**Field robot for weeding ridge-grown lettuce: pilot series**

**Who and why**
- Vegetable growers and trial stations lack hands for weeding. We build and lease them a driverless, battery-powered robot that straddles the bed, images the plants in shade and weeds between them.
- 20 a year.

**The field it must fit**
- Wheel furrows 1,050 mm apart, centre to centre; ridges 180 mm high.
- Two rows 500 mm apart; plants up to 250 mm across and 250 mm tall.
- The two furrows may differ in height by 90 mm.

**What it must do**
- From one stop, weed a full rectangle 550 mm along the row by 650 mm across, down to 30 mm below the furrow floor.
- Carry a 2 kg tool and push it through soil with 150 N.
- Drive at 3.6 km/h. Climb and hold on 15° fully laden.
- Turn on the spot, and move sideways to the next bed.
- Run 4 hours on a 48 V battery, charged in place.
- Carry 50 kg of other payload.

**Limits**
- Trailer space: 2.2 m long, 1.8 m wide, 1.6 m high. Mass up to 320 kg.
- Rain, dust, mud and hosing down. The body may be 30 K warmer or colder than on the day it was built.
- Safety to ISO 18497; emergency stops to ISO 13850 within reach at both ends.

**Cost and making**
- Build cost up to €30,000 each. Tooling made only for this product: up to €4,000 in all.
- The maker is a small sheet-metal and machine shop. It makes no casting or injection moulds, and its deburring drum takes pieces up to 300 mm.

**Design reasoning**

**1. What the field and the slope demand**

I design for 250 kg, plus 50 kg of payload and the 2 kg tool.
- Each wheel carries 302 × 9.81 / 4 = 740 N.
- A 15° slope pulls back with 302 × 9.81 × sin 15° = 770 N. Soft soil at a rolling resistance of 0.15 adds 430 N.
- As structural proof I take 1,000 N sideways at one tyre.
- With the tool raised, everything above the plants must stay 180 + 250 = 430 mm over the furrow floor.

**2. Wheels tall enough to carry the legs over the ridge**

Each leg is a fork round a 560 × 50 mm spoked wheel. The chain case round the axle has a radius of 72 mm. On a 400 mm wheel it would hang at 200 − 72 = 128 mm and plough the ridge. With the axle at 280 mm, the lowest piece of the leg, the leaf guard, is at 200 mm.

**3. Drive motors above the plants**

A gearmotor on the wheel axis is simplest. But it is 243 mm long, and from the leg's inner face, 430 mm off centre, it would reach to 187 mm, through a plant row at 250 mm. So it lies across the leg's head under a cover that starts at 538 mm, and an 06B chain runs down the outside.
- Ratio: 30 × 41/14 = 87.9. At 3,000 rpm the wheel turns at 34 rpm, which is 3.6 km/h.
- Four wheels at 94 N m give 4 × 94 / 0.28 = 1,340 N against the 1,200 N needed.
- Brakes of 1.5 N m hold 4 × 1.5 × 87.9 / 0.28 = 1,880 N.
- The motor's peak chain pull is 120 / 0.0622 = 1,930 N, against a breaking load of 8.9 kN.

Bearing cups sit in drop-outs open at the bottom, so a wheel comes out with the fork plates left on.

**4. Four legs that each steer ±90°**

Skid steering would tear the furrows, and steering one axle can't move the robot sideways. Turning on the spot takes 50° at each leg, sideways travel 90°.
- A tyre scrubbing on the spot needs about 0.8 × 740 N × 0.05 m = 30 N m. The stepper, 15:1 worm and 4:1 spur pair give 1.35 × 15 × 4 × 0.75 = 61 N m.
- The side load bends the 40 mm spindle with its 22 mm cable bore: 1,000 N × 744 mm / 5,710 mm³ = 130 MPa in C45, which yields at 305 MPa or more.
- The wheel cable has only 89 mm between slip ring and fork crown, too short for 180° of twist. The slip ring takes the turning.

**5. A rocking rear axle**

With four rigid legs, one wheel would hang over a low furrow. Springs would let the hoe's depth wander. So the front legs' steering heads are bolted to the frame and the rear axle rocks ±5.5° on a 35 mm pin: 1,050 × tan 5.5° = 101 mm between furrows. Rubber buffers end the travel.

The pin needs a hanger behind the axle, on a spine over it. Full rear braking puts 2,380 N up and 940 N aft on that hanger. The spine then sees about 1,000 N m / 8,500 mm³ = 118 MPa, half the yield of S235.

**6. A gantry for the hoe**

An arm mounted at the middle of the field's front edge must reach √(325² + 550²) = 639 mm. At 150 N that is 96 N m at its shoulder, with a reducer to match. A rack and a 27 mm pinion need 150 × 0.0135 = 2.0 N m from a plain 3 N m stepper. Hence three rack-driven axes on 15 mm profile rails, with travels of 740, 740 and 520 mm.
- The lift's 250 N takes 3.4 N m from a 4.5 N m motor. Its brake holds 3 / 0.0135 = 220 N, against roughly 80 N of ram, hoe and tool.
- One motor drives the bridge, at its right-hand end. With the hoe far left, 150 N × 0.80 m skews it. Blocks 90 mm apart take this as 1.3 kN, shared by two rails.
- Hoe tips go from 485 mm above the furrow floor to 35 mm below it.

**7. A welded frame that is never machined**

Milling a welded frame that measures over 1.5 m each way needs a machine that this shop would have to hire. Instead, milled beds 1,002 mm long carry the rails and the bridge's rack, and 1 mm peel shims level them on the frame. Twin front beams of 38.1 × 88.9 × 1.6 mm tube take the legs' side load at about 52 MPa. Rails of 50.8 × 3.2 mm sag about 0.1 mm under the bridge.

**8. A shell that needs only two forming moulds**

A one-piece moulded body would spend the tooling money several times over. Only the two nose corners curve both ways, so only they are thermoformed, in 3 mm ASA. All other skins are flat, bent or rolled. The white shoulder strips are 1,214 mm long. Over 30 K they grow 1,214 × 72 × 10⁻⁶ × 30 = 2.6 mm more than the aluminium cage, so their screw slots allow 1.5 mm at each end.

**9. Power, stopping and cables**

- The 60 Ah battery holds 48 × 60 = 2,880 Wh, or 720 W for four hours. A 200 W solar laminate and a charging socket refill it in place.
- Stop buttons on nose and tail, and two scanners, open the motor contactor. Downhill the wheels could keep the motor rail alive, so a separate release core also cuts each wheel drive.
- Each drive has one cable for power and data. Three energy chains serve the gantry.
- Two cameras look down on the rows 520 mm ahead of the hoe's field, with a lamp beside each.

**Making, at 20 a year**

- Frame: steel tube sawn, drilled, welded in a jig and powder coated.
- Plates and sheets: laser cut, then bent, rolled or drilled. Small pieces go through the drum, curved ones are brushed, and large flat ones get a milled edge break.
- Spindles, housings, axles and cups: turned from bar. Gears: hobbed C45.
- Motor covers and chain cases: printed PA12, as 80 of each a year don't pay for a mould.
- Hoe: welded stainless steel.
- Bought: wheels, gearmotors, steppers, guides, racks, slip rings, bearings, battery, computer, cameras and scanners.

**Assembly and service**

1. Weld and coat frame and rear axle. Weld the cage, then drill it.
2. Build each wheel on its axle, close the fork round it, then add motor, chain and spindle.
3. Build the steering heads. Bolt two legs to the frame and two to the axle.
4. Lift the axle between its hangers and push the pin in from behind.
5. Fit trays, battery and electronics, then shim the beds and build the gantry.
6. Lower and shim the cage, lay the cables and close the shell.

The tail panel is the service hatch: seven screws, all facing astern.

**Check against the brief**

The load deck and the tray edging aren't in the model that follows yet. These two, the fixings of bridge and shell, the main breaker, the costing, the wheel test, the safety assessment and the buyer's answer on depth hold up its release.

- Furrows, ridges and plants: met. Track 1,050 mm; leg foot 200 mm; raised hoe 485 mm; about 850 mm between legs, for rows 750 mm wide.
- Furrow difference: met, 101 mm.
- Weeding field: met, 620 × 740 mm as a full rectangle. Beyond it the legs sweep the corners, and only the controller keeps the hoe out. A strip of 100 mm beside each tyre stays unhoed.
- Depth: met, 35 mm, in the middle furrow and on flat beds. Missed in a ridge: the hoe's housing, 113 mm above the tips, stops them 180 − 113 = 67 mm above the furrow floor. The disc over the tines is wider than their ring and may stop them higher still; to be tested. Does the buyer need more there? It would take a longer shank, and a ram that rises higher to keep the tips above the plants. The roof would have to rise with it, as the ram already ends 6 mm below the cage's hoops.
- Tool load: motor force met for single strokes, as the 220 N peak leaves 70 N for friction. A lasting 150 N takes the drives' whole rating, so their heating has to be measured. I estimate 4 mm of deflection at 150 N; to be tested.
- Speed and holding on the slope: met by calculation. Climb: to be tested fully laden on soft soil, as at 280 kg it has only about 2% to spare. If it stalls, the wheels need stronger gearmotors.
- Turning on the spot and sideways travel: met on the headland. Among the rows, turned wheels would run over plants.
- Four hours: to be tested against the 720 W budget.
- 50 kg payload: missed. The side trays are meant to bear 500 N, but electronics fill them and there is no load deck. One for 50 kg must go above them, on the outriggers; its room and access have to be worked out, and a deck of (280 + 52) × 0.02 = 7 kg would use up what the climb has to spare.
- Size: met. 1.97 m long over the front stop button, 1.61 m wide with wheels turned, 1.41 m high over the antennas.
- Mass: met at 250 kg. Piece by piece I estimate nearer 280 kg, still inside the limit; weigh the first one.
- Shell temperature: missed so far at the corners' screws. The strips' slots allow for 35 K, and the seam to the nose corners is 2 mm wide. Each end grows 2.6 / 2 = 1.3 mm over 30 K, and the corner can shift 0.5 mm toward it, with 5 mm screws in 6 mm holes: 1.8 mm in all. A 1 mm seam would close sooner, and the strips would then have to slide rearwards. One slot near each strip's middle must become a close hole, or the strip can creep and close the seam. The corners' holes are round: from chin to belt screw they grow 597 × 72 × 10⁻⁶ × 30 = 1.3 mm against 1.0 mm of play, so all but the belt hole must become slots.
- Gantry temperature: not shown. Between its rails the aluminium bridge grows 942 × 11 × 10⁻⁶ × 30 = 0.3 mm more than the steel frame. One bridge foot must be free to slide crosswise, or the guides' side load be worked out.
- Shade for imaging, and hosing: to be tested. Two cables enter the rear axle through a grommet, not a gland. The main breaker has no IP rating: it needs a sealed type or a box.
- ISO 18497 and ISO 13850: to be assessed. One stop button is on the tail, the other on the nose panel, 950 mm above the furrow floor and within reach from in front. On the roof it would sit 480 mm behind the nose.
- Cost and tooling: not costed. Standard tube, laser-cut sheet, printed covers and only two forming moulds serve them. Both need quotes, and the €4,000 must also pay for the welding jigs.

Other weak spots:
- The spoked wheel under 1,000 N sideways is unproven. One must take that load on the bench before a robot drives; if it buckles, a disc wheel must replace it.
- The steering gear has 0.03 mm of play on its spindle. The locknut must clamp it against the drive's peak of 80 N m; the tightening torque has to be worked out.
- The axle-end screw relies on its lock washer and thread patch.
- Some cables run very close to the edges of the trays, the cable trough and the battery deck. Rubber edging must cover each edge that a cable crosses, as a chafed cable could short and burn. This is missed so far: the ties hold the cables only 0.3 mm above the sheets, too little for edging, and how to raise them has to be worked out.

design.py (build123d, millimetres) builds the pieces and their assembly, and ends with product, the parts list, where each made piece names the folder of its shop programs. Its other words: bodies: what moves as one, the first standing still; joins: how the copies of a body hold; joints: a tree, each at 0 in the pose drawn; stops: copies that meet at the end of a range; couples: gears, screws, belts and cables; rolls: how it runs on the floor; order: each copy with the way it comes from, and how far; show: about six seconds of the product at work; along: threaded on before the wire is fixed; digs: goes into the ground; carries: the load of its use; yearly: how many are made in a year; spec: the ratings, loads, sizes and flows of such a product; drives: what moves each axis; tools: tool points with their payload; harnesses: wires and cables with their ends, holds and runs, cut to length. Part 1 of 5:

FILE: design.py
"""Straddling field robot: four steered wheels under a shell that shades a weeding gantry.

x runs from the nose to the tail, z up from the furrow floor. A leg's own y points inboard.
"""

import math
from functools import cache

from build123d import *


# Stock
SHEET, TRAY_T, LUG_T, FORK_T, PLATE_T, CROWN_T = 1.52, 2.28, 4.76, 7.94, 9.53, 12.7
EDGE_BREAK = 0.3  # of cut edges that a hand meets
CLEAR = {3: 3.4, 4: 4.5, 5: 5.5, 6: 6.6, 8: 9, 10: 11}  # ISO 273 medium
PITCH = {3: 0.5, 4: 0.7, 5: 0.8, 6: 1, 8: 1.25, 10: 1.5}

# Shell
ROOF, SKIRT, HALF, TAIL = 1350, 765, 790, 1610
NOSE_R, SHOULDER_R, TAIL_R, SHELL_T = 380, 120, 390, 3
NOSE_Z = ROOF - NOSE_R
NOSE_HALF, CHIN_HALF, CHIN, BELT, SILL, DIP, TAIL_Z = 630, 372, 737, 1200, 795, 742, 1175
# the corner's trimmed edges, in (y, z) and (x, z): points, end tangents
NOSE_EDGE = [(-CHIN_HALF + 2, SKIRT + 2), (-490, 868), (-585, 1015), (-NOSE_HALF, BELT)], [(-1, 0.65), (0, 1)]
SIDE_EDGE = [(203, SKIRT - 2), (146, 887), (136, 1000), (172, 1112), (255, 1177), (NOSE_R, BELT)], [(-0.7, 1), (1, 0)]
PANEL_HALF = HALF - SHOULDER_R - 2
SKIN = SHELL_T + SHEET
GROWTH = 1.5  # of a shoulder against the cage, at each end, over 35 K
BELT_SCREW_Z, STUD_Z = BELT + 12, 930
NOSE_SCREW_ANGLES, CHEEK_SCREW, CHIN_SCREW_Y = (37, 65, 83), (9, 606), 508  # cheek: angle, y
TAIL_SCREW_YS, TAIL_TAB_Y, TAIL_TAB_W, TAIL_SWEEP = (-600, -300, 0, 300, 600), 320, 120, 36
SOLAR_X, SOLAR_L, SOLAR_W, SOLAR_T = 940, 1020, 1060, 3
SOLAR_BOX = (470, 450)
ANTENNAS = [(1505, -570), (1505, 570)]
NOSE_STOP, TAIL_STOP = (-450, 950), (-520, 1255)  # the nose is flat up to NOSE_Z

# Legs
FRONT_X, REAR_X, TRACK, WHEEL_R, TYRE_W = 400, 1670, 1050, 280, 50
FRONT_TOP, REAR_TOP, HEAD_Z, LEG_FOOT = 721, 656, 546, 222
LEG_L, LEG_OUT, LEG_IN = 400, -55, 95
COVER_EDGE, COVER_PEAK, COVER_R, TONGUE_Z, NOTCH_W, NOTCH_H = -58.5, -142.5, 490, 315, 124, 75
GUARD_T, GUARD_FOOT = 2, 200
BULKHEAD_X, BULKHEAD_YS, BULKHEAD_ZS, SCRAPER_Z = 165, (-20, 60), (HEAD_Z + 12, HEAD_Z + 40), 518
CROWN_SCREW_XS = (-BULKHEAD_X, -55, 55, BULKHEAD_X)

# Wheel drive: ISO 606 chain 06B-1 of 96 links
CHAIN_PITCH, ROLLER_D, SMALL_TEETH, LARGE_TEETH, TOOTH_W = 9.525, 6.35, 14, 41, 5.3
CHAIN_CENTRES, CHAIN_LEAN, CHAIN_Y, CHAIN_DEPTH = 323.6, 16, -66, 8.2
MOTOR_X = CHAIN_CENTRES * math.sin(math.radians(CHAIN_LEAN))
MOTOR_Z = WHEEL_R + CHAIN_CENTRES * math.cos(math.radians(CHAIN_LEAN))
MOTOR_FLANGE, MOTOR_PILOT, MOTOR_PCD, MOTOR_SOCKET = 62, 50, 70, (-46, 195)  # 60 mm servo flange
HOOD_X, HOOD_W, HOOD_H, HOOD_D, HOOD_SCREWS = MOTOR_X - 18, 120, 110, 112, (138, 80)
CUP_L, CUP_PILOT, CUP_D, CUP_PCD, CUP_SCREW_ANGLES = 22, 58, 88, 76, (0, 60, 120, 180)
CASE_RS, CASE_D, CASE_WALL, CASE_FOOT, CASE_LUGS = (72, 49), 21, 2, 205, ((30, 77), (250, 62))  # lugs: along the chain, to each side
JACK_X, JACK_Z, JACK_BAR, JACK_SCREW_XS, MOTOR_WASHER_T = MOTOR_X + 22, MOTOR_Z - 45, 12.7, (-26, -11), 1.2
CHAIN_TAKE_UP = (-1, 5)  # the gearmotor slides along the chain by more than half a link

# Steering head, heights above the crown
HEAD_GAP, HOUSING_TOP, GEAR_TOP, SPINDLE_TOP = 12, 73, 97, 109
HEAD_FACE = HEAD_GAP + PLATE_T
LOWER_BEARING, BEARING_W, CABLE_BORE, SHIELD_T = 23, 19, 22, 0.3
SPINDLE_PILOT, SPINDLE_PCD, HOUSING_PILOT, HOUSING_PCD, WORM_PCD = 32, 70, 74, 87, 65
STEER_MODULE, PINION_TEETH, GEAR_TEETH, GEAR_W, BACKLASH = 2, 19, 76, 15, 0.12
STEER_CENTRES = STEER_MODULE * (PINION_TEETH + GEAR_TEETH) / 2
STOP_R, STOP_Y, STOP_BAR, SENSOR_Z = 64, 10, (19.05, 31.75), 62
STOP_SCREW_YS = (STOP_Y + 8, STOP_Y + 24)
HEAD_BOLT_YS, HEAD_OUT, HEAD_IN = (-105, 130), -122, 147
WORM_PILOT, GEAR_WINDOW, STOP_PIN_HOLE, SPINDLE_THREAD = 50, 25, 9.97, (40, 1.5, SPINDLE_TOP - GEAR_TOP, 37.6)
GEAR_KEYWAY, PINION_KEYWAY = (12, 23.3), (5, 9.3)  # DIN 6885: width, reach from the axis
STEER_END, STEER_SOCKET_X, STEER_IO_X = 260, 17, 44
RING_D, RING_H, RING_SOCKET_Z, RING_HOLE, RING_SHAFT, RING_SCREWS = 44, 40, 22, 24, (14.3, 26), [(-38, 0), (38, 0)]  # slip ring
SLEEVE_D, SLEEVE_L = CABLE_BORE + 0.4, 20

# Frame and rear axle
BEAM_X, BEAM_W, BEAM_H, BEAM_WALL, FRONT_BEAM_L, REAR_BEAM_L = 150, 38.1, 88.9, 1.6, 1320, 1420
RAIL_Y, RAIL, RAIL_WALL, RAIL_END = 455, 50.8, 3.2, 1545
RAIL_Z = FRONT_TOP + HEAD_FACE + BEAM_H + RAIL / 2
DECK = RAIL_Z + RAIL / 2
CROSS_X, ARM, LUG_PITCH, LUG_SHIM, WASHER_T, FLOAT_HOLE = 1488, 38.1, 82, 2, 2, 9  # an M5 floats 2 each way in its hole
AXLE_FLOOR = REAR_TOP + HEAD_FACE
PIVOT_Z, AXLE_TOP = AXLE_FLOOR + BEAM_H / 2, AXLE_FLOOR + BEAM_H + SHEET
PIVOT_D, PIVOT_TUBE_D, PIVOT_HALF, BUSH_D, BUSH_L, BUSH_FLANGE = 35, 47.625, 201, 41, 35, 3
HANGER_HALF = REAR_X - CROSS_X + RAIL / 2  # from the axle's middle to each hanger
PIVOT_TUBE_BORE, PIVOT_HOLE, THRUST_T = 38.1, 48, 3.04
PIVOT_PLAY, NIPPLE_X = 0.25, -60  # the play outlasts the bushes' press fit and the pull of the welds
FLAG_SCREWS, HANGER_FOOT, TOW_EYE = [(-16, PIVOT_Z + 42), (16, PIVOT_Z + 42)], 658, (DECK + 28, 28)  # eye: height, diameter
NUT_BAR, BUFFER_H, ROCK = (22.225, 12.7), 18, 5.5

# Axle housing
AXLE_L, AXLE_HALF, AXLE_H, CAP_PEAK, CAP_R = 410, 740, 100, 84, 510
CAP_SCREWS = [(AXLE_HALF - 18, AXLE_TOP - drop) for drop in (22, 78)]
LID_SCREW_YS, FLOOR_SCREW_YS, END_FLOOR_Y = (-400, -150, 150, 400), (-300, 300), 690
STAY_Y, STAY_SCREW_XS, STAY_FLANGE = 655, (-28, 28), 24
GROMMET_HOLE, LID_CABLE, STAY_FOOT = 30, (85, -75), (0, STAY_Y + STAY_FLANGE / 2)

# Cage under the shell
CAGE, CAGE_WALL, HOOP_PITCH, HOOP_FOOT, RIB_Y = 25.4, 2, 300, 810, 645
HOOP_XS = [395 + HOOP_PITCH * k for k in range(5)]
ARM_XS = HOOP_XS[1:4]
CAGE_IN = SKIN + CAGE
RIVET_NUT_D, RIVET_NUT_L = 7, 11
SEAM, SEAM_GAP, SEAM_SCREW = HOOP_XS[0], 1, 6  # corner and shoulder, nose and roof meet on the first hoop
SHOULDER_GAP = 2  # from corner to shoulder, whose end grows 1.3 over 30 K; the corner can shift 0.5

# Gantry: x from the bridge's rear face, y from the hoe's axis
BRIDGE_X, X_TRAVEL, Y_TRAVEL, Z_TRAVEL = 912, 740, 740, 520
GUIDE_H, GUIDE_HOLES, GUIDE_PITCH, GUIDE_OFFSET, LIFT_OFFSET = 28, 26, 60, 16, 12  # size 15 profile rail, ISO 12090
RACK_MODULE, RACK_TEETH, RACK_BAR, RACK_BACK, RACK_HOLE = 1.5, 18, 15, 10, 5.5
RACK_PINION_R = RACK_MODULE * RACK_TEETH / 2
PINION_OFFSET = RACK_BACK + RACK_BAR - RACK_MODULE + RACK_PINION_R
STEPPER_PILOT, STEPPER_HOLES, STEPPER_L = 38.1, 47.14, 170  # 60 mm frame with a NEMA 23 face
X_GUIDE, Y_GUIDE, Z_GUIDE = (BRIDGE_X - 25, 910), (0, 900), (975, 670)  # middle, length
BLOCK_L, END_STOP_D, END_STOP_H, OVERRUN = 61, 10, 12, 2
BUMPER_D, BUMPER_L, POST, POST_SCREWS = 18, 20, (31.75, 14.287, 44.45), [(-8, 0), (8, 0)]
X_RACK, Y_RACK, Z_RACK = (83, 83), (83, 83), (3, 113)  # teeth before and after the pinion
X_BLOCKS, Y_BLOCKS, X_MOTOR = (-70, 20), (-33, 33), -70
FOOT_HALF, CARRIAGE_HALF = 77, 68
X_POST, Y_POST = (span / 2 + half + BUMPER_L + OVERRUN + POST[0] / 2 for span, half in ((X_TRAVEL, FOOT_HALF), (Y_TRAVEL, CARRIAGE_HALF)))
BED_L, BED_T, BED_RIB, BED_SHIM, BED_HOLE, BED_SCREW_XS = 2 * X_POST + POST[0], 12.7, 1.2, 1, 8, range(-465, 466, 155)
SINKS = {"bed": (13, 4), "carriage": (7.5, 4.5), "column": (8, 6.75), "rack": (7.5, 4.2)}  # counterbores: diameter, depth
BED_SEAT = BED_T - BED_RIB
FOOT_Z = DECK + BED_SHIM + BED_SEAT + GUIDE_H
BRIDGE_Z, BRIDGE_W, BRIDGE_H, BRIDGE_WALL, BRIDGE_HALF = FOOT_Z + PLATE_T, 38.1, 101.6, 6.35, RAIL_Y + 37
BRIDGE_TOP = BRIDGE_Z + BRIDGE_H
BRIDGE_BOLT_YS, Y_GUIDE_ZS = (RAIL_Y - 55, RAIL_Y + 24), (BRIDGE_Z + 23, BRIDGE_Z + 93)
CARRIAGE_X, CARRIAGE_TOP, Y_MOTOR = GUIDE_H + PLATE_T, BRIDGE_Z + 116, (82, BRIDGE_Z + 69)
COLUMN_T, COLUMN_FOOT, COLUMN_SCREWS = 31.75, 655, [(0, BRIDGE_Z + z) for z in (14, 36, 82, 104)]
RAM_X, RAM_W, RAM_WALL, RAM_FOOT, RAM_TOP = CARRIAGE_X + COLUMN_T + GUIDE_H, 63.5, 4.76, 630, 1314
Z_MOTOR, Z_BLOCKS, LIFT_BOLTS, LIFT_SPACER = (RAM_X - 2, 780), (678, 748), [(52, 740), (52, 767)], (728, 778.8)
HOE_X, HOE_PCD, HOE_TIP, HOE_D, TINE_D, TINE_L, TINE_R = RAM_X + RAM_W / 2, 40, 485, 68, 11.112, 52, 22
MAST_SCREWS, MAST_TOP, LANE_X, ARM_TIE_X = [(57, -16), (57, 16)], 1160, -52, -90
LIFT_CHAIN_Y, CROSS_TIE_Y, MAST_TIE_Z, ANCHOR_TIE_Z, RAM_CABLE = 41, 8, 1110, 1210, (HOE_X, RAM_TOP - 26)
ANCHOR_X, ANCHOR_Z, ANCHOR_FLANGE = RAM_X + RAM_W - 6, ANCHOR_TIE_Z + 20, 20
ANCHOR_SCREWS = [(HOE_X + x, ANCHOR_Z) for x in (-12, 12)]
LINK_WALL, LINK_PITCH, CHAIN_START, CHAIN_SCREWS = 2.5, 20, 7, (13, 23)  # the last two: from the cable tie
# energy chains: width, height, the span of the two strands, and each one's length from its cable tie to the bend
CHAINS = {
    "Travel": (30, 25, BRIDGE_TOP + SHEET - DECK - TRAY_T, (X_TRAVEL / 4 + 42,) * 2),
    "Cross": (30, 25, MAST_TOP - BRIDGE_TOP - SHEET, (Y_TRAVEL / 4 + 42,) * 2),
    "Lift": (16, 15, ANCHOR_X - CARRIAGE_X - TRAY_T - 15, (Z_TRAVEL / 2 + 42 + MAST_TIE_Z - ANCHOR_TIE_Z, Z_TRAVEL / 2 + 42)),
}

# Trays and electrics
TRAY_Z = DECK + TRAY_T
DECK_X, DECK_HALF, TRAY_X, TRAY_Y = (50, 385), 735, 570, 752
TROUGH_X, TROUGH_Y, TROUGH_W = (400, 1400), 518, 48
TROUGH_SCREWS = [(x, TROUGH_Y + 12) for x in ARM_XS[1:]]
DECK_SCREWS = [(x, s * RAIL_Y) for x in (140, 350) for s in (-1, 1)]
TRAY_SCREWS = [(x, y) for x in (ARM_XS[0], ARM_XS[2]) for y in (560, 728)]
BATTERY_X, BATTERY, STRAP_Y, STRAP_W = 245, (240, 400, 270), 218, 25
STRAP_XS, BATTERY_Z, PAD_T, PAD_SQUEEZE = (BATTERY_X - 45, BATTERY_X + 85), TRAY_Z + SHEET, 6, 2
BOX_AT, BOX, BOX_WALL, BOX_LID, BOARD, BOARD_LIFT = (1145, -621), (255, 250, 70), 3, 10, (160, 236), 10
BOX_SCREWS, BOX_LID_SCREWS = (206, 180), (BOX[0] - 24, BOX[1] - 24)
BOARD_HOLES = [(-56, -100), (-56, 8), (-56, 100), (56, -98), (56, 4), (56, 91)]
BOARD_Z = TRAY_Z + BOARD_LIFT
ENTRY_Z, ENTRY_T, WHEEL_CABLE = BOARD_Z + 10, 6, 8.5
# the board's connectors: reference -> (end of the box, y from its middle, cable diameter)
ENTRIES = {
    "J1": (-1, 103, WHEEL_CABLE), "J2": (-1, 79, 6.5), "J3": (-1, 61, 6.5), "J4": (-1, 37, WHEEL_CABLE), "J13": (-1, 10, 6), "J19": (-1, -8, 5.5),
    "J20": (-1, -26, 6), "J22": (-1, -46, 7.5), "J17": (-1, -60, 8.7), "J16": (-1, -74, 5.4), "J18": (-1, -88, 8.7), "J14": (-1, -107, 5),
    "J9": (1, 107, 6.5), "J10": (1, 86, 6.5), "J11": (1, 65, 6.5), "J12": (1, 44, 6.5), "J21": (1, 18, 6), "J5": (1, -9, WHEEL_CABLE),
    "J6": (1, -33, 6.5), "J7": (1, -54, 6.5), "J8": (1, -78, WHEEL_CABLE), "J15": (1, -104, 5),
}
HEAVY_OUTLETS = ("J1", "J4", "J5", "J8", "J22")  # MSTB 2,5 HC, 16 A: the wheels and the chopper
# boxed units: name -> (body x, y, z; the places of its copies); each has two ears along x
UNITS = {
    "Main breaker": ((60, 50, 45), [(170, -510)]),
    "Contactor": ((56, 56, 60), [(190, -690)]),
    "Brake chopper": ((170, 64, 55), [(760, -640)]),
    "Solar charger": ((110, 80, 40), [(270, 640)]),
    "Charge fuse holder": ((60, 44, 36), [(285, 320)]),
    "Crop camera": ((36, 36, 55), [(150, -262), (150, 262)]),
    "Crop lamp": ((70, 44, 30), [(175, -335), (175, 335)]),
    "Computer": ((170, 190, 70), [(860, 645)]),
    "Satellite receiver": ((60, 70, 28), [(1150, 702)]),
    "Router": ((60, 80, 28), [(1150, 592)]),
}
EAR, CHARGE_SOCKET, SCANNER_SCREWS = 9, (110, 600), [(0, -38), (0, 38)]
# bridges for cable ties: sheet -> name -> (u, v, the cable's angle); an energy chain starts at those that bear its name
TIES = {
    "Axle lid": {"entry": (-60, LID_CABLE[1], 0), "near": (0, -280, 90), "middle": (20, 80, 90), "far": (0, 280, 90)},
    "Bridge shelf": {"Travel": (ARM_TIE_X, TROUGH_Y, 180), "motor": (LANE_X, 250, 90), "feed": (LANE_X, 130, 90), "Cross": (LANE_X, CROSS_TIE_Y, -90)},
    "Cable mast": {"Lift": (LIFT_CHAIN_Y, MAST_TIE_Z, -90), "motor": (-18, MAST_TIE_Z, -105)},
    "Mast top": {"Cross": (LANE_X, CROSS_TIE_Y, -90)},
    "Chain anchor": {"Lift": (LIFT_CHAIN_Y, ANCHOR_TIE_Z, -90)},
    "Cable trough": {"entry": (1370, TROUGH_Y, 0), "rear": (1190, TROUGH_Y, 0), "front": (1030, TROUGH_Y, 0), "Travel": (BRIDGE_X + ARM_TIE_X, TROUGH_Y, 180)},
    "Power tray": {"drives": (870, -570, 0), "front": (610, -570, 0), "lugs": (890, -697, 0), "feed": (610, -700, 0), "nose": (880, -732, 0), "hoop": (650, -732, 0),
                   "gantry": (1395, -535, 20), "rear": (1410, -640, 20), "stop": (1370, -725, 0)},
    "Computer tray": {"link": (600, 585, 0), "vision": (600, 675, 0), "aerials": (1270, 677, 30)},
    "Battery deck": {"feed": (360, -700, 0), "left": (85, -190, 90), "right": (85, 190, 90), "out": (150, 505, 45), "vision": (360, 575, 15)},
}


# ---------------------------------------------------------------- sketches and features

X, Y, Z = Vector(1, 0, 0), Vector(0, 1, 0), Vector(0, 0, 1)
CUT = Mode.SUBTRACT
BASE = (Align.CENTER, Align.CENTER, Align.MIN)


def at_x(x):
    """Sketch in (y, z), growing toward +x."""
    return Plane.YZ.offset(x)


def at_y(y):
    """Sketch in (x, z), growing toward -y."""
    return Plane.XZ.offset(-y)


def at_z(z):
    """Sketch in (x, y), growing toward +z."""
    return Plane.XY.offset(z)


def polar(r, degrees, centre=(0, 0)):
    return centre[0] + r * math.cos(math.radians(degrees)), centre[1] + r * math.sin(math.radians(degrees))


def bolt_circle(pcd, count, start=0, centre=(0, 0)):
    return [polar(pcd / 2, start + 360 * k / count, centre) for k in range(count)]


def corners(a, b, centre=(0, 0)):
    return [(centre[0] + i * a / 2, centre[1] + j * b / 2) for i in (-1, 1) for j in (-1, 1)]


def block(x0, x1, y0, y1, z0, z1, mode=Mode.ADD):
    with Locations(((x0 + x1) / 2, (y0 + y1) / 2, (z0 + z1) / 2)):
        Box(abs(x1 - x0), abs(y1 - y0), abs(z1 - z0), mode=mode)


def bosses(plane, points, d, height, mode=Mode.ADD):
    with Locations(*[plane.location * Pos(*p, min(height, 0)) for p in points]):
        Cylinder(d / 2, abs(height), align=BASE, mode=mode)


def holes(plane, points, d, depth):
    bosses(plane, points, d, depth, CUT)


def disc(d, z0, z1, mode=Mode.ADD):
    bosses(at_z(z0), [(0, 0)], d, z1 - z0, mode)


def slots(plane, points, d, travel, angle, depth):
    """Holes drawn out along angle, from travel[0] to travel[1]."""
    with BuildSketch(plane) as sketch:
        with Locations(*[polar(sum(travel) / 2, angle, p) for p in points]):
            SlotCenterToCenter(travel[1] - travel[0], d, rotation=angle)
    extrude(sketch.sketch, depth, mode=CUT)


def pads(plane, points, a, b, r):
    """Rectangles with round corners."""
    with BuildSketch(plane) as sketch:
        with Locations(*points):
            RectangleRounded(a, b, r)
    return sketch.sketch


def outline(plane, points, r=0):
    with BuildSketch(plane) as sketch:
        area = sum(a[0] * b[1] - a[1] * b[0] for a, b in zip(points, [*points[1:], points[0]]))
        Polygon(*(points if area > 0 else points[::-1]), align=None)
        if r:
            fillet(sketch.vertices(), r)
    return sketch.sketch


def fair(points, tangents):
    """A fair curve through points, with its direction at both ends."""
    return Spline(*points, tangents=[Vector(*t).normalized() for t in tangents], tangent_scalars=(1, 1))


def hexagon(z, flats):
    with BuildSketch(at_z(z)) as sketch:
        RegularPolygon(flats / 2, 6, major_radius=False)
    return sketch.sketch


def tube_section(plane, centre, a, b, wall, welded=True):
    """Welded steel tube has corners of twice its wall; extruded aluminium is square."""
    with BuildSketch(plane) as sketch:
        with Locations(centre):
            if welded:
                RectangleRounded(a, b, 2 * wall)
                RectangleRounded(a - 2 * wall, b - 2 * wall, wall, mode=CUT)
            else:
                Rectangle(a, b)
                Rectangle(a - 2 * wall, b - 2 * wall, mode=CUT)
    return sketch.sketch


def folded(plane, points, t, rolled=None):
    """Section of a bent sheet. points: the corners of one face, metal to their left; rolled: corner -> inside radius."""
    points = [Vector(*p) for p in points]
    ways = [(b - a).normalized() for a, b in zip(points, points[1:])]
    lefts = [Vector(-w.Y, w.X) for w in ways]
    with BuildSketch(plane) as sketch:
        with BuildLine():
            for depth in (0, t):
                last = points[0] + lefts[0] * depth
                for k in range(1, len(ways)):
                    turn = math.atan2(ways[k - 1].cross(ways[k]).Z, ways[k - 1].dot(ways[k]))
                    inside = (rolled or {}).get(k, t)
                    r = inside + t if turn > 0 else -inside
                    centre = points[k] - ways[k - 1] * r * math.tan(turn / 2) + lefts[k - 1] * r
                    arc = [centre - n * (r - depth) for n in (lefts[k - 1], (lefts[k - 1] + lefts[k]).normalized(), lefts[k])]
                    Line(last, arc[0])
                    ThreePointArc(*arc)
                    last = arc[2]
                Line(last, points[-1] + lefts[-1] * depth)
            for k in (0, -1):
                Line(points[k], points[k] + lefts[k] * t)
        make_face()
    return sketch.sketch


def turned(outer, inner=(), lead_in=0.5):
    """Half section of a turned piece from steps (diameter, z from, z to), its outside corners chamfered."""
    ends = [(d / 2, z) for d, *span in outer for z in span]
    ends += [(d / 2, z) for d, *span in inner for z in span][::-1] or [(0, outer[-1][2]), (0, outer[0][1])]
    ring, points = [Vector(*p) for p in ends], []
    for a, b, c in zip([ring[-1], *ring], ring, [*ring[1:], ring[0]]):
        if b.X and (b - a).cross(c - b).Z > 0 and min((b - a).length, (c - b).length) > 2 * lead_in:
            points += [b + (a - b).normalized() * lead_in, b + (c - b).normalized() * lead_in]
        else:
            points.append(b)
    return [(p.X, p.Y) for p in points]


def spin(profile, mode=Mode.ADD):
    revolve(outline(Plane.XZ, profile), Axis.Z, mode=mode)


def countersinks(plane, points, size, depth):
    """Seats for ISO 10642 heads, cut in against the plane's normal."""
    with Locations(*[plane.location * Pos(*p) for p in points]):
        top = (Align.CENTER, Align.CENTER, Align.MAX)
        Cylinder(CLEAR[size] / 2, depth, align=top, mode=CUT)
        Cone(size / 2, 1.12 * size, 0.62 * size, align=top, mode=CUT)


def keyseat(shaft_d, z, width, length, depth):
    """DIN 6885 A seat on a shaft's +x side."""
    with BuildSketch(at_x(shaft_d / 2 - depth)) as sketch:
        with Locations((0, z)):
            SlotOverall(length, width, rotation=90)
    extrude(sketch.sketch, depth + 1, mode=CUT)


def keyway(width, reach):
    """Right through a hub, on its +x side."""
    block(0, reach, -width / 2, width / 2, -200, 200, CUT)


def gear_outline(z, module, teeth, phase=0):
    """20 degree involute teeth; one points along +x, turned by phase."""
    pitch_r, angle = module * teeth / 2, math.radians(20)
    base_r, tip_r, root_r = pitch_r * math.cos(angle), pitch_r + module, pitch_r - 1.25 * module

    def half_tooth(r):
        roll = math.acos(min(base_r / r, 1))
        return math.degrees((math.pi * module / 2 - BACKLASH) / (2 * pitch_r) + math.tan(angle) - angle - math.tan(roll) + roll)

    radii = (max(base_r, root_r), pitch_r, tip_r)
    with BuildSketch(at_z(z)) as sketch:
        with BuildLine():
            for k in range(teeth):
                a = phase + 360 * k / teeth
                for side in (-1, 1):
                    flank = [polar(r, a + side * half_tooth(r)) for r in radii]
                    ThreePointArc(*flank)
                    if root_r < base_r:
                        Line(polar(root_r, a + side * half_tooth(root_r)), flank[0])
                Line(polar(tip_r, a - half_tooth(tip_r)), polar(tip_r, a + half_tooth(tip_r)))
                Line(polar(root_r, a + half_tooth(root_r)), polar(root_r, a + 360 / teeth - half_tooth(root_r)))
        make_face()
    return sketch.sketch


def tie_slots(plane, ties, t):
    """A bridge between two slots for each cable tie: (u, v, the cable's angle in the plane)."""
    with BuildSketch(plane) as sketch:
        with Locations(*[Pos(u, v) * Rot(0, 0, angle) * Pos(0, side * 5) for u, v, angle in ties.values() for side in (-1, 1)]):
            SlotOverall(10, 4)
    extrude(sketch.sketch, t, mode=CUT)
    for name in sorted(CHAINS.keys() & ties):
        holes(plane, chain_screws(ties[name]), 5.4, t)  # M4 clinch nuts


def chain_screws(tie):
    return [polar(reach, tie[2], tie) for reach in CHAIN_SCREWS]


# ---------------------------------------------------------------- shell


def hull(inset, past=0):
    """The near corner of the nose, inset from its skin; past runs it on beyond the trimmed edges."""
    with BuildPart() as part:
        block(inset, SEAM - SEAM_GAP / 2 + past, -HALF + inset, -CHIN_HALF + past, SKIRT - past, ROOF - inset)
        fillet(part.edges().filter_by(Axis.Y).group_by(Axis.Z)[-1].sort_by(Axis.X)[0], NOSE_R - inset)
        flank = part.faces().sort_by(Axis.Y)[0]
        fillet([e for e in flank.edges() if e.center().Z > SKIRT + 1 and min(v.X for v in e.vertices()) < NOSE_R + 1], SHOULDER_R - inset)
    return part.part


def on_nose(angle, y, inset=0):
    """The plane that touches the nose, so many degrees up from its front; its normal points outward."""
    out = Vector(-math.cos(math.radians(angle)), 0, math.sin(math.radians(angle)))
    return Plane(Vector(NOSE_R, y, NOSE_Z) + out * (NOSE_R - inset), x_dir=Y, z_dir=out)


ROOF_SCREW_XS = [x + HOOP_PITCH / 2 for x in HOOP_XS[:-1]]
BELT_SCREW_XS = [SEAM - SEAM_SCREW, *[x + SEAM_SCREW for x in HOOP_XS[:2]], *[x - SEAM_SCREW for x in HOOP_XS[2:4]], HOOP_XS[4]]


@cache
def make_left_corner():
    with BuildPart() as part:
        add(hull(0))
        add(hull(SHELL_T, 5), mode=CUT)
        with BuildSketch(at_x(-5)):  # opening for the nose
            with BuildLine():
                edge = fair(*NOSE_EDGE)
                Polyline(edge @ 1, (-NOSE_HALF, ROOF + 5), (0, ROOF + 5), (0, SKIRT + 2), edge @ 0)
            make_face()
        extrude(amount=TAIL, dir=X, mode=CUT)
        with BuildSketch(at_y(-HALF + 10)):  # opening for the side panel
            with BuildLine():
                edge = fair(*SIDE_EDGE)
                Polyline(edge @ 1, (TAIL, BELT), (TAIL, SKIRT - 2), edge @ 0)
            make_face()
        extrude(amount=20, dir=-Y, mode=CUT)
        holes(at_y(-HALF + SHELL_T), [(BELT_SCREW_XS[0], BELT_SCREW_Z)], 6, SHELL_T)
        for angle in NOSE_SCREW_ANGLES:
            holes(on_nose(angle, -RIB_Y, -1), [(0, 0)], 6, -SHELL_T - 2)
        holes(on_nose(CHEEK_SCREW[0], -CHEEK_SCREW[1], -1), [(0, 0)], 6, -SHELL_T - 2)
        holes(at_x(0), [(-CHIN_SCREW_Y, RAIL_Z)], 6, SHELL_T)
    return part.part


def make_right_corner():
    with BuildPart() as part:
        mirror(make_left_corner(), Plane.XZ)
    return part.part


def shoulder(side):
    section = [(side * HALF, BELT), (side * HALF, ROOF), (side * NOSE_HALF, ROOF)]
    with BuildPart() as part:
        extrude(folded(at_x(TAIL), section[::side], SHELL_T, {1: SHOULDER_R - SHELL_T}), TAIL - SEAM + SEAM_GAP / 2 - SHOULDER_GAP, dir=-X)
        slots(at_y(side * HALF), [(x, BELT_SCREW_Z) for x in BELT_SCREW_XS[2:]], 6, (-GROWTH, GROWTH), 0, side * SHELL_T)
        slots(at_y(side * HALF), [(BELT_SCREW_XS[1], BELT_SCREW_Z)], 6, (-SEAM_SCREW, GROWTH), 0, side * SHELL_T)  # open to the seam
        slots(at_z(ROOF), [(x, side * RIB_Y) for x in ROOF_SCREW_XS], 6, (-GROWTH, GROWTH), 0, -SHELL_T)
    return part.part


def make_left_shoulder():
    return shoulder(-1)


def make_right_shoulder():
    return shoulder(1)


def make_nose_panel():
    with BuildPart() as part:
        section = [(SEAM - SEAM_GAP / 2, ROOF - SHELL_T), (SHELL_T, ROOF - SHELL_T), (SHELL_T, CHIN)]
        extrude(folded(at_y(0), section, SHEET, {1: NOSE_R - SKIN}), PANEL_HALF, both=True)
        with BuildSketch(at_x(0)):  # the hanging chin
            with BuildLine():
                edge = fair([(200, CHIN), (CHIN_HALF, SKIRT), (530, 842), (PANEL_HALF, NOSE_Z - 15)], [(1, 0), (1, 1)])
                Polyline(edge @ 1, (HALF, NOSE_Z - 15), (HALF, CHIN - 5), (200, CHIN - 5), edge @ 0)
            make_face()
            mirror(about=Plane.YZ)
        extrude(amount=10, dir=X, mode=CUT)
        holes(at_x(SHELL_T), [(s * CHIN_SCREW_Y, RAIL_Z) for s in (-1, 1)], 6, SHEET)
        holes(at_x(SHELL_T), [NOSE_STOP], 22.3, SHEET)  # IEC 60947-5-1 button hole
        holes(on_nose(CHEEK_SCREW[0], 0), [(s * CHEEK_SCREW[1], 0) for s in (-1, 1)], 6.4, -10)  # M5 clinch nuts
        for angle in NOSE_SCREW_ANGLES:
            holes(on_nose(angle, 0), [(-RIB_Y, 0), (RIB_Y, 0)], 6, -10)
    return part.part


def make_roof_panel():
    with BuildPart() as part:
        under = at_z(ROOF - SKIN)
        block(SEAM + SEAM_GAP / 2, TAIL, -PANEL_HALF, PANEL_HALF, ROOF - SKIN, ROOF - SHELL_T)
        holes(under, [(x, s * RIB_Y) for x in ROOF_SCREW_XS for s in (-1, 1)], 6, SHEET)
        holes(under, ANTENNAS, 12.5, SHEET)
        extrude(pads(under, [SOLAR_BOX], 48, 68, 6), SHEET, mode=CUT)
    return part.part


def make_side_panel():
    """Lies about y = 0, so that it serves on both sides."""
    front, top = SHOULDER_R + 2, ROOF - SHOULDER_R - 2
    heel = polar(TAIL_R, -45, (TAIL - TAIL_R, TAIL_Z))
    with BuildPart() as part:
        with BuildSketch(at_y(SHEET / 2)):
            with BuildLine():
                RadiusArc((front, NOSE_Z), (NOSE_R, top), NOSE_R - front)
                Polyline((NOSE_R, top), (TAIL, top), (TAIL, TAIL_Z))
                RadiusArc((TAIL, TAIL_Z), heel, TAIL_R)
                fair([heel, (1400, 817), (1310, SILL)], [(-1, -1), (-1, 0)])
                Line((1310, SILL), (720, SILL))
                fair([(720, SILL), (595, 769), (470, DIP)], [(-1, 0), (-1, 0)])
                Line((470, DIP), (285, DIP))
                fair([(285, DIP), (200, SKIRT), (front, 900)], [(-1, 0), (0, 1)])
                Line((front, 900), (front, NOSE_Z))
            make_face()
        extrude(amount=SHEET, dir=-Y)
        holes(at_y(SHEET / 2), [(x, BELT_SCREW_Z) for x in BELT_SCREW_XS], 6, SHEET)
        holes(at_y(SHEET / 2), [(x, STUD_Z) for x in HOOP_XS[:4]], 5, SHEET)  # flush clinch studs
    return part.part


def make_tail_panel():
    """The service hatch: all its screws face astern, and the power box lies just inside."""
    back, lip, sweep = HOOP_XS[-1] + CAGE / 2 + SHEET, CROSS_X + RAIL / 2 + SHEET, math.radians(TAIL_SWEEP)
    knee = TAIL_Z - TAIL_R * math.tan(sweep / 2)
    crease = knee - (back - lip) / math.tan(sweep)
    hem = Plane((lip, 0, crease), x_dir=Y, z_dir=(math.sin(sweep), 0, math.cos(sweep))).offset(6)
    with BuildPart() as part:
        section = [(lip, RAIL_Z - 12), (lip, crease), (back, knee), (back, ROOF)]
        extrude(folded(at_y(0), section, SHEET, {2: TAIL_R - SHEET}), HALF, both=True)
        extrude(pads(at_x(lip - 5), [(0, ROOF - 5 - HALF)], 2 * (HALF - 5), 2 * HALF, SHOULDER_R - 5), 200, mode=Mode.INTERSECT)
        with BuildSketch(hem):  # only two tabs go on down to the cross member
            Rectangle(2 * HALF, 200)
            with Locations((-TAIL_TAB_Y, 0), (TAIL_TAB_Y, 0)):
                Rectangle(TAIL_TAB_W, 200, mode=CUT)
        extrude(amount=-120, mode=CUT)
        holes(at_x(back), [(y, ROOF - SKIN - CAGE / 2) for y in TAIL_SCREW_YS], 6, -SHEET)
        holes(at_x(back), [TAIL_STOP], 22.3, -SHEET)
        slots(at_x(lip), [(s * TAIL_TAB_Y, RAIL_Z) for s in (-1, 1)], 6, (-2, 2), 90, -SHEET)
    return part.part


# ---------------------------------------------------------------- cage


def bent_hoop(foot):
    y, z = HALF - SKIN - CAGE / 2, ROOF - SKIN - CAGE / 2
    with BuildLine() as path:
        FilletPolyline((0, -y, foot), (0, -y, z), (0, y, z), (0, y, foot), radius=SHOULDER_R - SKIN - CAGE / 2)
    sweep(tube_section(at_z(foot), (0, -y), CAGE, CAGE, CAGE_WALL, False), path.wire())


def make_hoop():
    with BuildPart() as part:
        bent_hoop(HOOP_FOOT)
        for s in (-1, 1):
            holes(at_y(s * (HALF - SKIN)), [(-SEAM_SCREW, BELT_SCREW_Z), (SEAM_SCREW, BELT_SCREW_Z)], RIVET_NUT_D, s * CAGE_WALL)
            holes(at_y(s * (HALF - SKIN)), [(0, STUD_Z)], FLOAT_HOLE, s * CAGE)
            holes(at_y(s * (HALF - CAGE_IN)), [(0, DECK - ARM / 2 + k * LUG_PITCH / 2) for k in (-1, 1)], RIVET_NUT_D, -s * CAGE_WALL)
    return part.part


def make_tail_hoop():
    with BuildPart() as part:
        bent_hoop(TAIL_Z)
        for s in (-1, 1):
            holes(at_y(s * (HALF - SKIN)), [(0, BELT_SCREW_Z)], RIVET_NUT_D, s * CAGE_WALL)
        holes(at_x(CAGE / 2), [(y, ROOF - SKIN - CAGE / 2) for y in TAIL_SCREW_YS], RIVET_NUT_D, -CAGE_WALL)
    return part.part


def make_nose_rib():
    middle, foot = SKIN + CAGE / 2, RAIL_Z + CAGE / 2
    with BuildPart() as part:
        with BuildLine() as path:
            FilletPolyline((middle, 0, foot), (middle, 0, ROOF - middle), (HOOP_XS[0] - CAGE / 2, 0, ROOF - middle), radius=NOSE_R - middle)
        sweep(tube_section(at_z(foot), (middle, 0), CAGE, CAGE, CAGE_WALL, False), path.wire())
        for angle in NOSE_SCREW_ANGLES:
            holes(on_nose(angle, 0), [(0, 0)], RIVET_NUT_D, -middle)
    return part.part


def make_chin_bar():
    with BuildPart() as part:
        extrude(tube_section(at_y(0), (0, 0), CAGE, CAGE, CAGE_WALL, False), RIB_Y + 20, both=True)
        holes(at_x(-CAGE / 2), [(s * CHIN_SCREW_Y, 0) for s in (-1, 1)], RIVET_NUT_D, CAGE_WALL)
        holes(at_x(CAGE / 2), [(s * RAIL_Y + k * LUG_PITCH / 2, 0) for s in (-1, 1) for k in (-1, 1)], RIVET_NUT_D, -CAGE_WALL)
    return part.part


def make_stringer():
    with BuildPart() as part:
        extrude(tube_section(at_x(0), (0, 0), CAGE, CAGE, CAGE_WALL, False), (HOOP_PITCH - CAGE) / 2, both=True)
        holes(at_z(CAGE / 2), [(0, 0)], RIVET_NUT_D, -CAGE_WALL)
    return part.part


# ---------------------------------------------------------------- frame and rear axle

TAPPING_PILOT = 3.3
HEAD_BOLTS = [(0, s * (TRACK / 2 - y)) for s in (-1, 1) for y in HEAD_BOLT_YS]


def guide_screws(length):
    """The holes of a profile rail, from its middle."""
    count = int((length - 20) / GUIDE_PITCH) + 1
    return [(k - (count - 1) / 2) * GUIDE_PITCH for k in range(count)]


def rack_ends(teeth):
    return -teeth[0] * math.pi * RACK_MODULE, teeth[1] * math.pi * RACK_MODULE


def rack_screws(teeth):
    start, end = rack_ends(teeth)
    return [round(start + 25 + (end - start - 50) * k / 3) for k in range(4)]


def make_front_beam():
    with BuildPart() as part:
        extrude(tube_section(at_y(0), (0, BEAM_H / 2), BEAM_W, BEAM_H, BEAM_WALL), FRONT_BEAM_L / 2, both=True)
        holes(at_z(0), HEAD_BOLTS, CLEAR[10], BEAM_WALL)
        holes(at_z(0), SCANNER_SCREWS, TAPPING_PILOT, BEAM_WALL)
        holes(at_z(BEAM_H), [(0, s * TRACK / 2) for s in (-1, 1)], TAPPING_PILOT, -BEAM_WALL)
    return part.part


def make_rear_beam():
    with BuildPart() as part:
        extrude(tube_section(at_y(0), (0, BEAM_H / 2), BEAM_W, BEAM_H, BEAM_WALL), REAR_BEAM_L / 2, both=True)
        holes(at_z(0), HEAD_BOLTS, CLEAR[10], BEAM_WALL)
        holes(at_z(0), [(0, y) for y in (*FLOOR_SCREW_YS, -END_FLOOR_Y, END_FLOOR_Y)], TAPPING_PILOT, BEAM_WALL)
        holes(at_z(BEAM_H), [(0, y) for y in LID_SCREW_YS], TAPPING_PILOT, -BEAM_WALL)
        holes(at_x(-BEAM_W / 2), [(0, BEAM_H / 2)], PIVOT_HOLE, BEAM_W)
    return part.part


def make_nut_bar():
    with BuildPart() as part:
        block(-NUT_BAR[0] / 2, NUT_BAR[0] / 2, HEAD_OUT, HEAD_IN, 0, NUT_BAR[1])
        holes(at_z(0), [(0, y) for y in HEAD_BOLT_YS], 10, NUT_BAR[1])
    return part.part


def make_frame_rail():
    with BuildPart() as part:
        start = CAGE_IN + LUG_T
        extrude(tube_section(at_x(start), (0, 0), RAIL, RAIL, RAIL_WALL), RAIL_END - start)
        holes(at_z(RAIL / 2), [(X_GUIDE[0] + x, 0) for x in BED_SCREW_XS], 6, -RAIL_WALL)
        holes(at_z(RAIL / 2), [(x, 0) for x, y in DECK_SCREWS if y > 0], 4, -RAIL_WALL)
        holes(at_z(-RAIL / 2), [(REAR_X - BEAM_X, 0)], 6, RAIL_WALL)
    return part.part


def make_cross_member():
    with BuildPart() as part:
        extrude(tube_section(at_y(0), (0, 0), RAIL, RAIL, RAIL_WALL), RAIL_Y - RAIL / 2, both=True)
        holes(at_x(RAIL / 2), [(s * TAIL_TAB_Y, 0) for s in (-1, 1)], 5, -RAIL_WALL)
    return part.part


def make_spine():
    """Reaches over the axle housing to the rear hanger."""
    with BuildPart() as part:
        extrude(tube_section(at_x(0), (0, 0), RAIL, RAIL, RAIL_WALL), 2 * HANGER_HALF - RAIL)
    return part.part


def make_outrigger():
    start, end = RAIL_Y + RAIL / 2, HALF - CAGE_IN - LUG_SHIM - LUG_T
    with BuildPart() as part:
        extrude(tube_section(at_y(end), (0, 0), ARM, ARM, BEAM_WALL), end - start)
        holes(at_z(ARM / 2), [(0, y) for x, y in (TROUGH_SCREWS[0], *TRAY_SCREWS[:2])], TAPPING_PILOT, -BEAM_WALL)
    return part.part


def make_cage_lug():
    with BuildPart() as part:
        extrude(pads(at_z(0), [(0, 0)], LUG_PITCH + 24, 60, 8), LUG_T)
        holes(at_z(0), [(-LUG_PITCH / 2, 0), (0, 0), (LUG_PITCH / 2, 0)], FLOAT_HOLE, LUG_T)  # the middle one vents the tube
    return part.part


def make_pivot_hanger():
    top = DECK - 12
    with BuildPart() as part:
        extrude(outline(at_x(0), [(-110, top), (-110, top - 40), (-35, PIVOT_Z - 38), (35, PIVOT_Z - 38), (110, top - 40), (110, top)], 12), PLATE_T)
        holes(at_x(0), [(0, PIVOT_Z)], PIVOT_D, PLATE_T)
    return part.part


def make_rear_hanger():
    """Carries the pivot pin's other end, the tow eye above and the rear scanner below."""
    right = [(48, HANGER_FOOT), (33, DECK - RAIL), (33, TOW_EYE[0] + 30)]
    with BuildPart() as part:
        extrude(outline(at_x(0), right + [(-y, z) for y, z in right[::-1]], 6), PLATE_T)
        holes(at_x(0), [(0, PIVOT_Z)], PIVOT_D, PLATE_T)
        holes(at_x(0), [(0, TOW_EYE[0])], TOW_EYE[1], PLATE_T)
        holes(at_x(0), FLAG_SCREWS, 8, PLATE_T)
        holes(at_z(HANGER_FOOT), [(PLATE_T / 2, y) for _, y in SCANNER_SCREWS], 4, 13)
    return part.part


PIVOT_PIN = turned([(PIVOT_D - PIVOT_PLAY, -HANGER_HALF - PLATE_T, HANGER_HALF + PLATE_T + LUG_T + 5)], lead_in=1)
PIVOT_TUBE = turned([(PIVOT_TUBE_D, -PIVOT_HALF, PIVOT_HALF)],
                    [(BUSH_D, -PIVOT_HALF, BUSH_L - PIVOT_HALF), (PIVOT_TUBE_BORE, BUSH_L - PIVOT_HALF, PIVOT_HALF - BUSH_L), (BUSH_D, PIVOT_HALF - BUSH_L, PIVOT_HALF)])
PIVOT_BUSH = turned([(47, -BUSH_FLANGE, 0), (BUSH_D + 0.08, 0, BUSH_L - 1)], [(PIVOT_D, -BUSH_FLANGE, BUSH_L - 1)])


def make_pivot_pin():
    with BuildPart() as part:
        spin(PIVOT_PIN)
    return part.part


def make_pin_flag():
    """Welded to the pin and screwed to the rear hanger: the pin can neither turn nor walk out."""
    with BuildPart() as part:
        extrude(pads(at_x(0), [(0, PIVOT_Z + 13)], 56, 82, 10), LUG_T)
        holes(at_x(0), [(0, PIVOT_Z)], PIVOT_D, LUG_T)
        holes(at_x(0), FLAG_SCREWS, CLEAR[8], LUG_T)
    return part.part


def make_pivot_tube():
    with BuildPart() as part:
        spin(PIVOT_TUBE)
        holes(at_x(0), [(0, NIPPLE_X)], 6, PIVOT_TUBE_D)
    return part.part


def make_pivot_bush():
    with BuildPart() as part:
        spin(PIVOT_BUSH)
    return part.part


def make_thrust_washer():
    with BuildPart() as part:
        disc(52, 0, THRUST_T)
        disc(PIVOT_D + 0.2, 0, THRUST_T, CUT)
    return part.part


def arc_centre(half, edge, peak, r):
    """Where the centre lies of an arc that touches the lines from (+-half, edge) to (0, peak)."""
    return peak + math.copysign(r * math.hypot(half, peak - edge) / half, edge - peak)


CAP_HALF = AXLE_L / 2 - SHEET
CAP_CENTRE = arc_centre(CAP_HALF, AXLE_HALF + 2, AXLE_HALF + CAP_PEAK, CAP_R + SHEET)


def slip_ring_seat(top, y):
    holes(top, [(0, y)], RING_HOLE, -SHEET)
    holes(top, [(x, y) for x, _ in RING_SCREWS], 5.4, -SHEET)  # M4 clinch nuts


def make_slip_ring_strap():
    """Lies across both front beams, as the axle's lid does at the rear."""
    with BuildPart() as part:
        extrude(pads(at_z(0), [(0, 0)], 2 * BEAM_X + 24, RING_D + 4, 6), -SHEET)
        holes(at_z(0), [(-BEAM_X, 0), (BEAM_X, 0)], 5, -SHEET)
        slip_ring_seat(at_z(0), 0)
    return part.part


def make_lid_stay():
    """Ties the lid's overhang to the end floor."""
    web, tip, top = STAY_Y - STAY_FLANGE / 2, STAY_Y + STAY_FLANGE, AXLE_TOP - SHEET
    with BuildPart() as part:
        extrude(folded(at_x(0), [(tip, top), (web, top), (web, AXLE_FLOOR), (tip, AXLE_FLOOR)], SHEET), STAY_SCREW_XS[1] + 10, both=True)
        holes(at_z(top), [(x, STAY_Y) for x in STAY_SCREW_XS], 5.4, -SHEET)  # M4 clinch nuts
        holes(at_z(AXLE_FLOOR), [STAY_FOOT], 5.4, SHEET)
    return part.part


def make_axle_lid():
    foot, flat = AXLE_TOP - AXLE_H, AXLE_L / 2 - 2.5 * SHEET
    with BuildPart() as part:
        with BuildSketch(at_z(AXLE_TOP)):  # the top runs on over both convex ends
            with Locations((0, CAP_CENTRE), (0, -CAP_CENTRE)):
                Circle(CAP_R + SHEET)
            Rectangle(2 * flat, 3 * AXLE_HALF, mode=Mode.INTERSECT)
        extrude(amount=-SHEET)
        section = [(AXLE_L / 2, foot), (AXLE_L / 2, AXLE_TOP), (-AXLE_L / 2, AXLE_TOP), (-AXLE_L / 2, foot)]
        extrude(folded(at_y(0), section, SHEET), AXLE_HALF, both=True)
        holes(at_x(-AXLE_L / 2), [(s * y, z) for y, z in CAP_SCREWS for s in (-1, 1)], CLEAR[4], AXLE_L)
        holes(at_z(AXLE_TOP), [(s * BEAM_X, y) for y in LID_SCREW_YS for s in (-1, 1)], 5, -SHEET)
        holes(at_z(AXLE_TOP), [(x, s * STAY_Y) for x in STAY_SCREW_XS for s in (-1, 1)], CLEAR[4], -SHEET)
        holes(at_z(AXLE_TOP), [LID_CABLE], GROMMET_HOLE, -SHEET)  # grommet
        for s in (-1, 1):
            slip_ring_seat(at_z(AXLE_TOP), s * TRACK / 2)
        extrude(pads(at_x(-AXLE_L / 2), [(0, PIVOT_Z - 35)], 54, 124, 26), AXLE_L, mode=CUT)  # drops over the pivot
        tie_slots(at_z(AXLE_TOP - SHEET), TIES["Axle lid"], SHEET)
    return part.part

def make_axle_cap():
    edge = AXLE_HALF + 2
    with BuildPart() as part:
        section = [(CAP_HALF, edge - 34), (CAP_HALF, edge), (0, AXLE_HALF + CAP_PEAK), (-CAP_HALF, edge), (-CAP_HALF, edge - 34)]
        extrude(folded(at_z(AXLE_TOP - AXLE_H), section, SHEET, {2: CAP_R}), AXLE_H - 2 * SHEET, dir=Z)
        holes(at_x(-AXLE_L / 2), CAP_SCREWS, 5.4, AXLE_L)  # M4 clinch nuts
    return part.part


def make_axle_floor():
    with BuildPart() as part:
        extrude(pads(at_z(0), [(0, 0)], AXLE_L - 6, TRACK - 2 * HEAD_IN - 4, 4), -SHEET)
        holes(at_z(0), [(s * BEAM_X, y) for y in FLOOR_SCREW_YS for s in (-1, 1)], 5, -SHEET)
        holes(at_z(0), [(NIPPLE_X, 0)], 24, -SHEET)  # for the grease gun
    return part.part


def make_axle_end_floor():
    with BuildPart() as part:
        with BuildSketch():
            with Locations((0, CAP_CENTRE)):
                Circle(CAP_R - 1.5)
            with Locations((0, TRACK / 2 - HEAD_OUT + 2)):
                Rectangle(AXLE_L - 10, 200, align=(Align.CENTER, Align.MIN), mode=Mode.INTERSECT)
        extrude(amount=-SHEET)
        holes(at_z(0), [(s * BEAM_X, END_FLOOR_Y) for s in (-1, 1)] + [STAY_FOOT], 5, -SHEET)
    return part.part


# ---------------------------------------------------------------- legs

AXLE_AT, MOTOR_AT = (0, WHEEL_R), (MOTOR_X, MOTOR_Z)
SMALL_R, LARGE_R = (CHAIN_PITCH / 2 / math.sin(math.pi / n) for n in (SMALL_TEETH, LARGE_TEETH))
CHAIN_SLOPE = math.degrees(math.asin((LARGE_R - SMALL_R) / CHAIN_CENTRES))
COVER_CENTRE = arc_centre(LEG_L / 2, COVER_EDGE, COVER_PEAK, COVER_R + SHEET)
FORK_YS = (LEG_OUT + FORK_T / 2, LEG_IN - FORK_T / 2)
CUP_SCREWS = [polar(CUP_PCD / 2, angle, AXLE_AT) for angle in CUP_SCREW_ANGLES]
BULKHEAD_SCREWS = [(s * BULKHEAD_X, z) for s in (-1, 1) for z in BULKHEAD_ZS]
BULKHEAD_TOPS = [(s * BULKHEAD_X, y) for s in (-1, 1) for y in BULKHEAD_YS]
CASE_SCREWS = [(-along, s * aside) for along, aside in CASE_LUGS for s in (-1, 1)]


def face_screw_zs(top):
    return range(HEAD_Z + 14, top - 15, 66)


def fork_holes(top, face_y, inward, half):
    """What both plates of a fork have: a drop-out for the bearing cup, and the screws of cup, crown, bulkheads and end faces."""
    slots(at_y(face_y), [AXLE_AT], CUP_PILOT, (-100, 0), 90, -inward * FORK_T)  # the wheel drops out on its axle
    holes(at_y(face_y), CUP_SCREWS + BULKHEAD_SCREWS + [(x, top - CROWN_T / 2) for x in CROWN_SCREW_XS], CLEAR[6], -inward * FORK_T)
    for s in (-1, 1):
        holes(at_x(s * half), [(face_y + inward * FORK_T / 2, z) for z in face_screw_zs(top)], 4, -s * 13)


def inner_fork(top):
    half = LEG_L / 2
    with BuildPart() as part:
        with BuildSketch(at_y(FORK_T / 2)) as plate:
            with Locations((0, (top + LEG_FOOT) / 2)):
                Rectangle(LEG_L, top - LEG_FOOT)
            fillet(plate.vertices().group_by(Axis.Y)[0], 60)
            with Locations((MOTOR_X - 14, MOTOR_Z + 2)):  # the gearmotor and its cable pass
                RectangleRounded(98, 74, 6, mode=CUT)
        extrude(amount=FORK_T)
        fork_holes(top, FORK_T / 2, -1, half)
        holes(at_y(FORK_T / 2), corners(*HOOD_SCREWS, (HOOD_X, MOTOR_Z)), 4, FORK_T)
    return part.part


def outer_fork(top):
    half = LEG_L / 2 - SHEET
    right = [(58, CASE_FOOT), (85, WHEEL_R - 18), (150, HEAD_Z), (half, HEAD_Z), (half, top)]
    with BuildPart() as part:
        face = at_y(FORK_T / 2)
        extrude(outline(face, right + [(-x, z) for x, z in right[::-1]], 5), FORK_T)
        extrude(outline(face, [(-88, 410), (-48, 410), (-12, 520), (-112, 520)], 12), FORK_T, mode=CUT)
        holes(face, [polar(aside, -CHAIN_LEAN, polar(-x, 90 - CHAIN_LEAN, AXLE_AT)) for x, aside in CASE_SCREWS], 4, FORK_T)
        holes(face, [(JACK_X + x, JACK_Z) for x in JACK_SCREW_XS], CLEAR[5], FORK_T)
        fork_holes(top, FORK_T / 2, -1, half)
        slots(face, [MOTOR_AT], MOTOR_PILOT + 0.5, CHAIN_TAKE_UP, 90 - CHAIN_LEAN, FORK_T)
        back, forth = CHAIN_TAKE_UP  # two of the screws' slots run on into the opening, which leaves no thin web
        for point, travel in zip(bolt_circle(MOTOR_PCD, 4, 45, MOTOR_AT), ((-16, forth), (back, forth), (back, 20), (back, forth))):
            slots(face, [point], 5.7, travel, 90 - CHAIN_LEAN, FORK_T)
    return part.part


def bulkhead(top):
    """Closes fork plates and crown into a box; its tongue scrapes clods off the tyre before they reach the gearmotor."""
    out, inner, under = LEG_OUT + FORK_T, LEG_IN - FORK_T, top - CROWN_T
    tongue = [(-32, HEAD_Z), (-26, SCRAPER_Z), (26, SCRAPER_Z), (32, HEAD_Z)]
    with BuildPart() as part:
        face = at_x(-CROWN_T / 2)
        extrude(outline(face, [(out, HEAD_Z), *tongue, (inner, HEAD_Z), (inner, under), (out, under)], 2), CROWN_T)
        extrude(pads(face, [((out + inner) / 2, (HEAD_Z + under) / 2)], inner - out - 48, under - HEAD_Z - 40, 16), CROWN_T, mode=CUT)
        holes(at_z(under), [(0, y) for y in BULKHEAD_YS], 6, -16)
        for y, depth in ((out, -16), (inner, 16)):
            holes(at_y(y), [(0, z) for z in BULKHEAD_ZS], 6, depth)
    return part.part


def make_front_bulkhead():
    return bulkhead(FRONT_TOP)


def make_rear_bulkhead():
    return bulkhead(REAR_TOP)


def make_jack_block():
    """Its screw bears under the gearmotor's flange, and holds the chain's tension."""
    with BuildPart() as part:
        block(JACK_SCREW_XS[0] - 7, 8, -JACK_BAR / 2, JACK_BAR / 2, -JACK_BAR / 2, JACK_BAR / 2)
        disc(6, -JACK_BAR, JACK_BAR, CUT)
        holes(at_y(JACK_BAR / 2), [(x, 0) for x in JACK_SCREW_XS], 5, JACK_BAR)
    return part.part


def make_chain_case():
    """Lies on the outer fork, round the axle at the origin and the motor on -x; it drains through the drop-out."""
    motor = (-CHAIN_CENTRES - sum(CHAIN_TAKE_UP) / 2, 0)
    wrap = 90 + math.degrees(math.asin((CASE_RS[1] - CASE_RS[0]) / motor[0]))
    with BuildPart() as part:
        bosses(at_z(0), CASE_SCREWS, 16, 4)
        for inset, mode in ((0, Mode.ADD), (CASE_WALL, CUT)):
            with BuildSketch():
                with BuildLine():
                    large = ThreePointArc(*[polar(CASE_RS[0] - inset, angle) for angle in (-wrap, 0, wrap)])
                    little = ThreePointArc(*[polar(CASE_RS[1] - inset, angle, motor) for angle in (wrap, 180, -wrap)])
                    Line(large @ 1, little @ 0)
                    Line(little @ 1, large @ 0)
                make_face()
            extrude(amount=CASE_D - inset, dir=Z, mode=mode)
            bosses(at_z(0), [motor], 44 - 2 * inset, CASE_D + 8 - inset, mode)
        disc(HUB_D + 2, 0, CASE_D, CUT)
        holes(at_z(0), CASE_SCREWS, CLEAR[4], 4)
    return part.part


def leg_face(top):
    with BuildPart() as part:
        width = LEG_IN - LEG_OUT
        extrude(pads(at_x(0), [(0, (top + HEAD_Z) / 2)], width, top - HEAD_Z, 2), SHEET)
        holes(at_x(0), [(s * (width - FORK_T) / 2, z) for s in (-1, 1) for z in face_screw_zs(top)], CLEAR[4], SHEET)
    return part.part


def toward_cover_axis(shape):
    """A cutter whose walls stand square on the convex cover: shape(plane, k) is its outline, k times as wide."""
    sections = [shape(at_y(y), (y - COVER_CENTRE) / (COVER_EDGE - COVER_CENTRE)) for y in (-20, -120)]
    return Solid.make_loft([s.face().outer_wire() for s in sections], ruled=True)


def below_tongue(plane, k):
    half, out = k * (LEG_L / 2 - 6), k * (LEG_L / 2 + 30)
    with BuildSketch(plane) as sketch:
        with Locations((0, HEAD_Z - 150)):
            Rectangle(2 * out, 300)
        with Locations((0, HEAD_Z - 8)):
            Ellipse(half, HEAD_Z - 8 - TONGUE_Z, mode=CUT)
    return sketch.sketch


def leg_cover(top):
    half = LEG_L / 2
    with BuildPart() as part:
        section = [(-half, LEG_OUT + 14), (-half, COVER_EDGE), (0, COVER_PEAK), (half, COVER_EDGE), (half, LEG_OUT + 14)]
        extrude(folded(at_z(top), section, SHEET, {2: COVER_R}), top - TONGUE_Z + 5, dir=-Z)
        add(toward_cover_axis(below_tongue), mode=CUT)
        extrude(pads(at_y(LEG_OUT), [(0, top)], NOTCH_W, 2 * NOTCH_H, 28), 60, mode=CUT)
        holes(at_x(-half), [(FORK_YS[0], z) for z in face_screw_zs(top)], CLEAR[4], LEG_L)
    return part.part


def make_front_inner_fork():
    return inner_fork(FRONT_TOP)


def make_rear_inner_fork():
    return inner_fork(REAR_TOP)


def make_front_outer_fork():
    return outer_fork(FRONT_TOP)


def make_rear_outer_fork():
    return outer_fork(REAR_TOP)


def make_front_leg_face():
    return leg_face(FRONT_TOP)
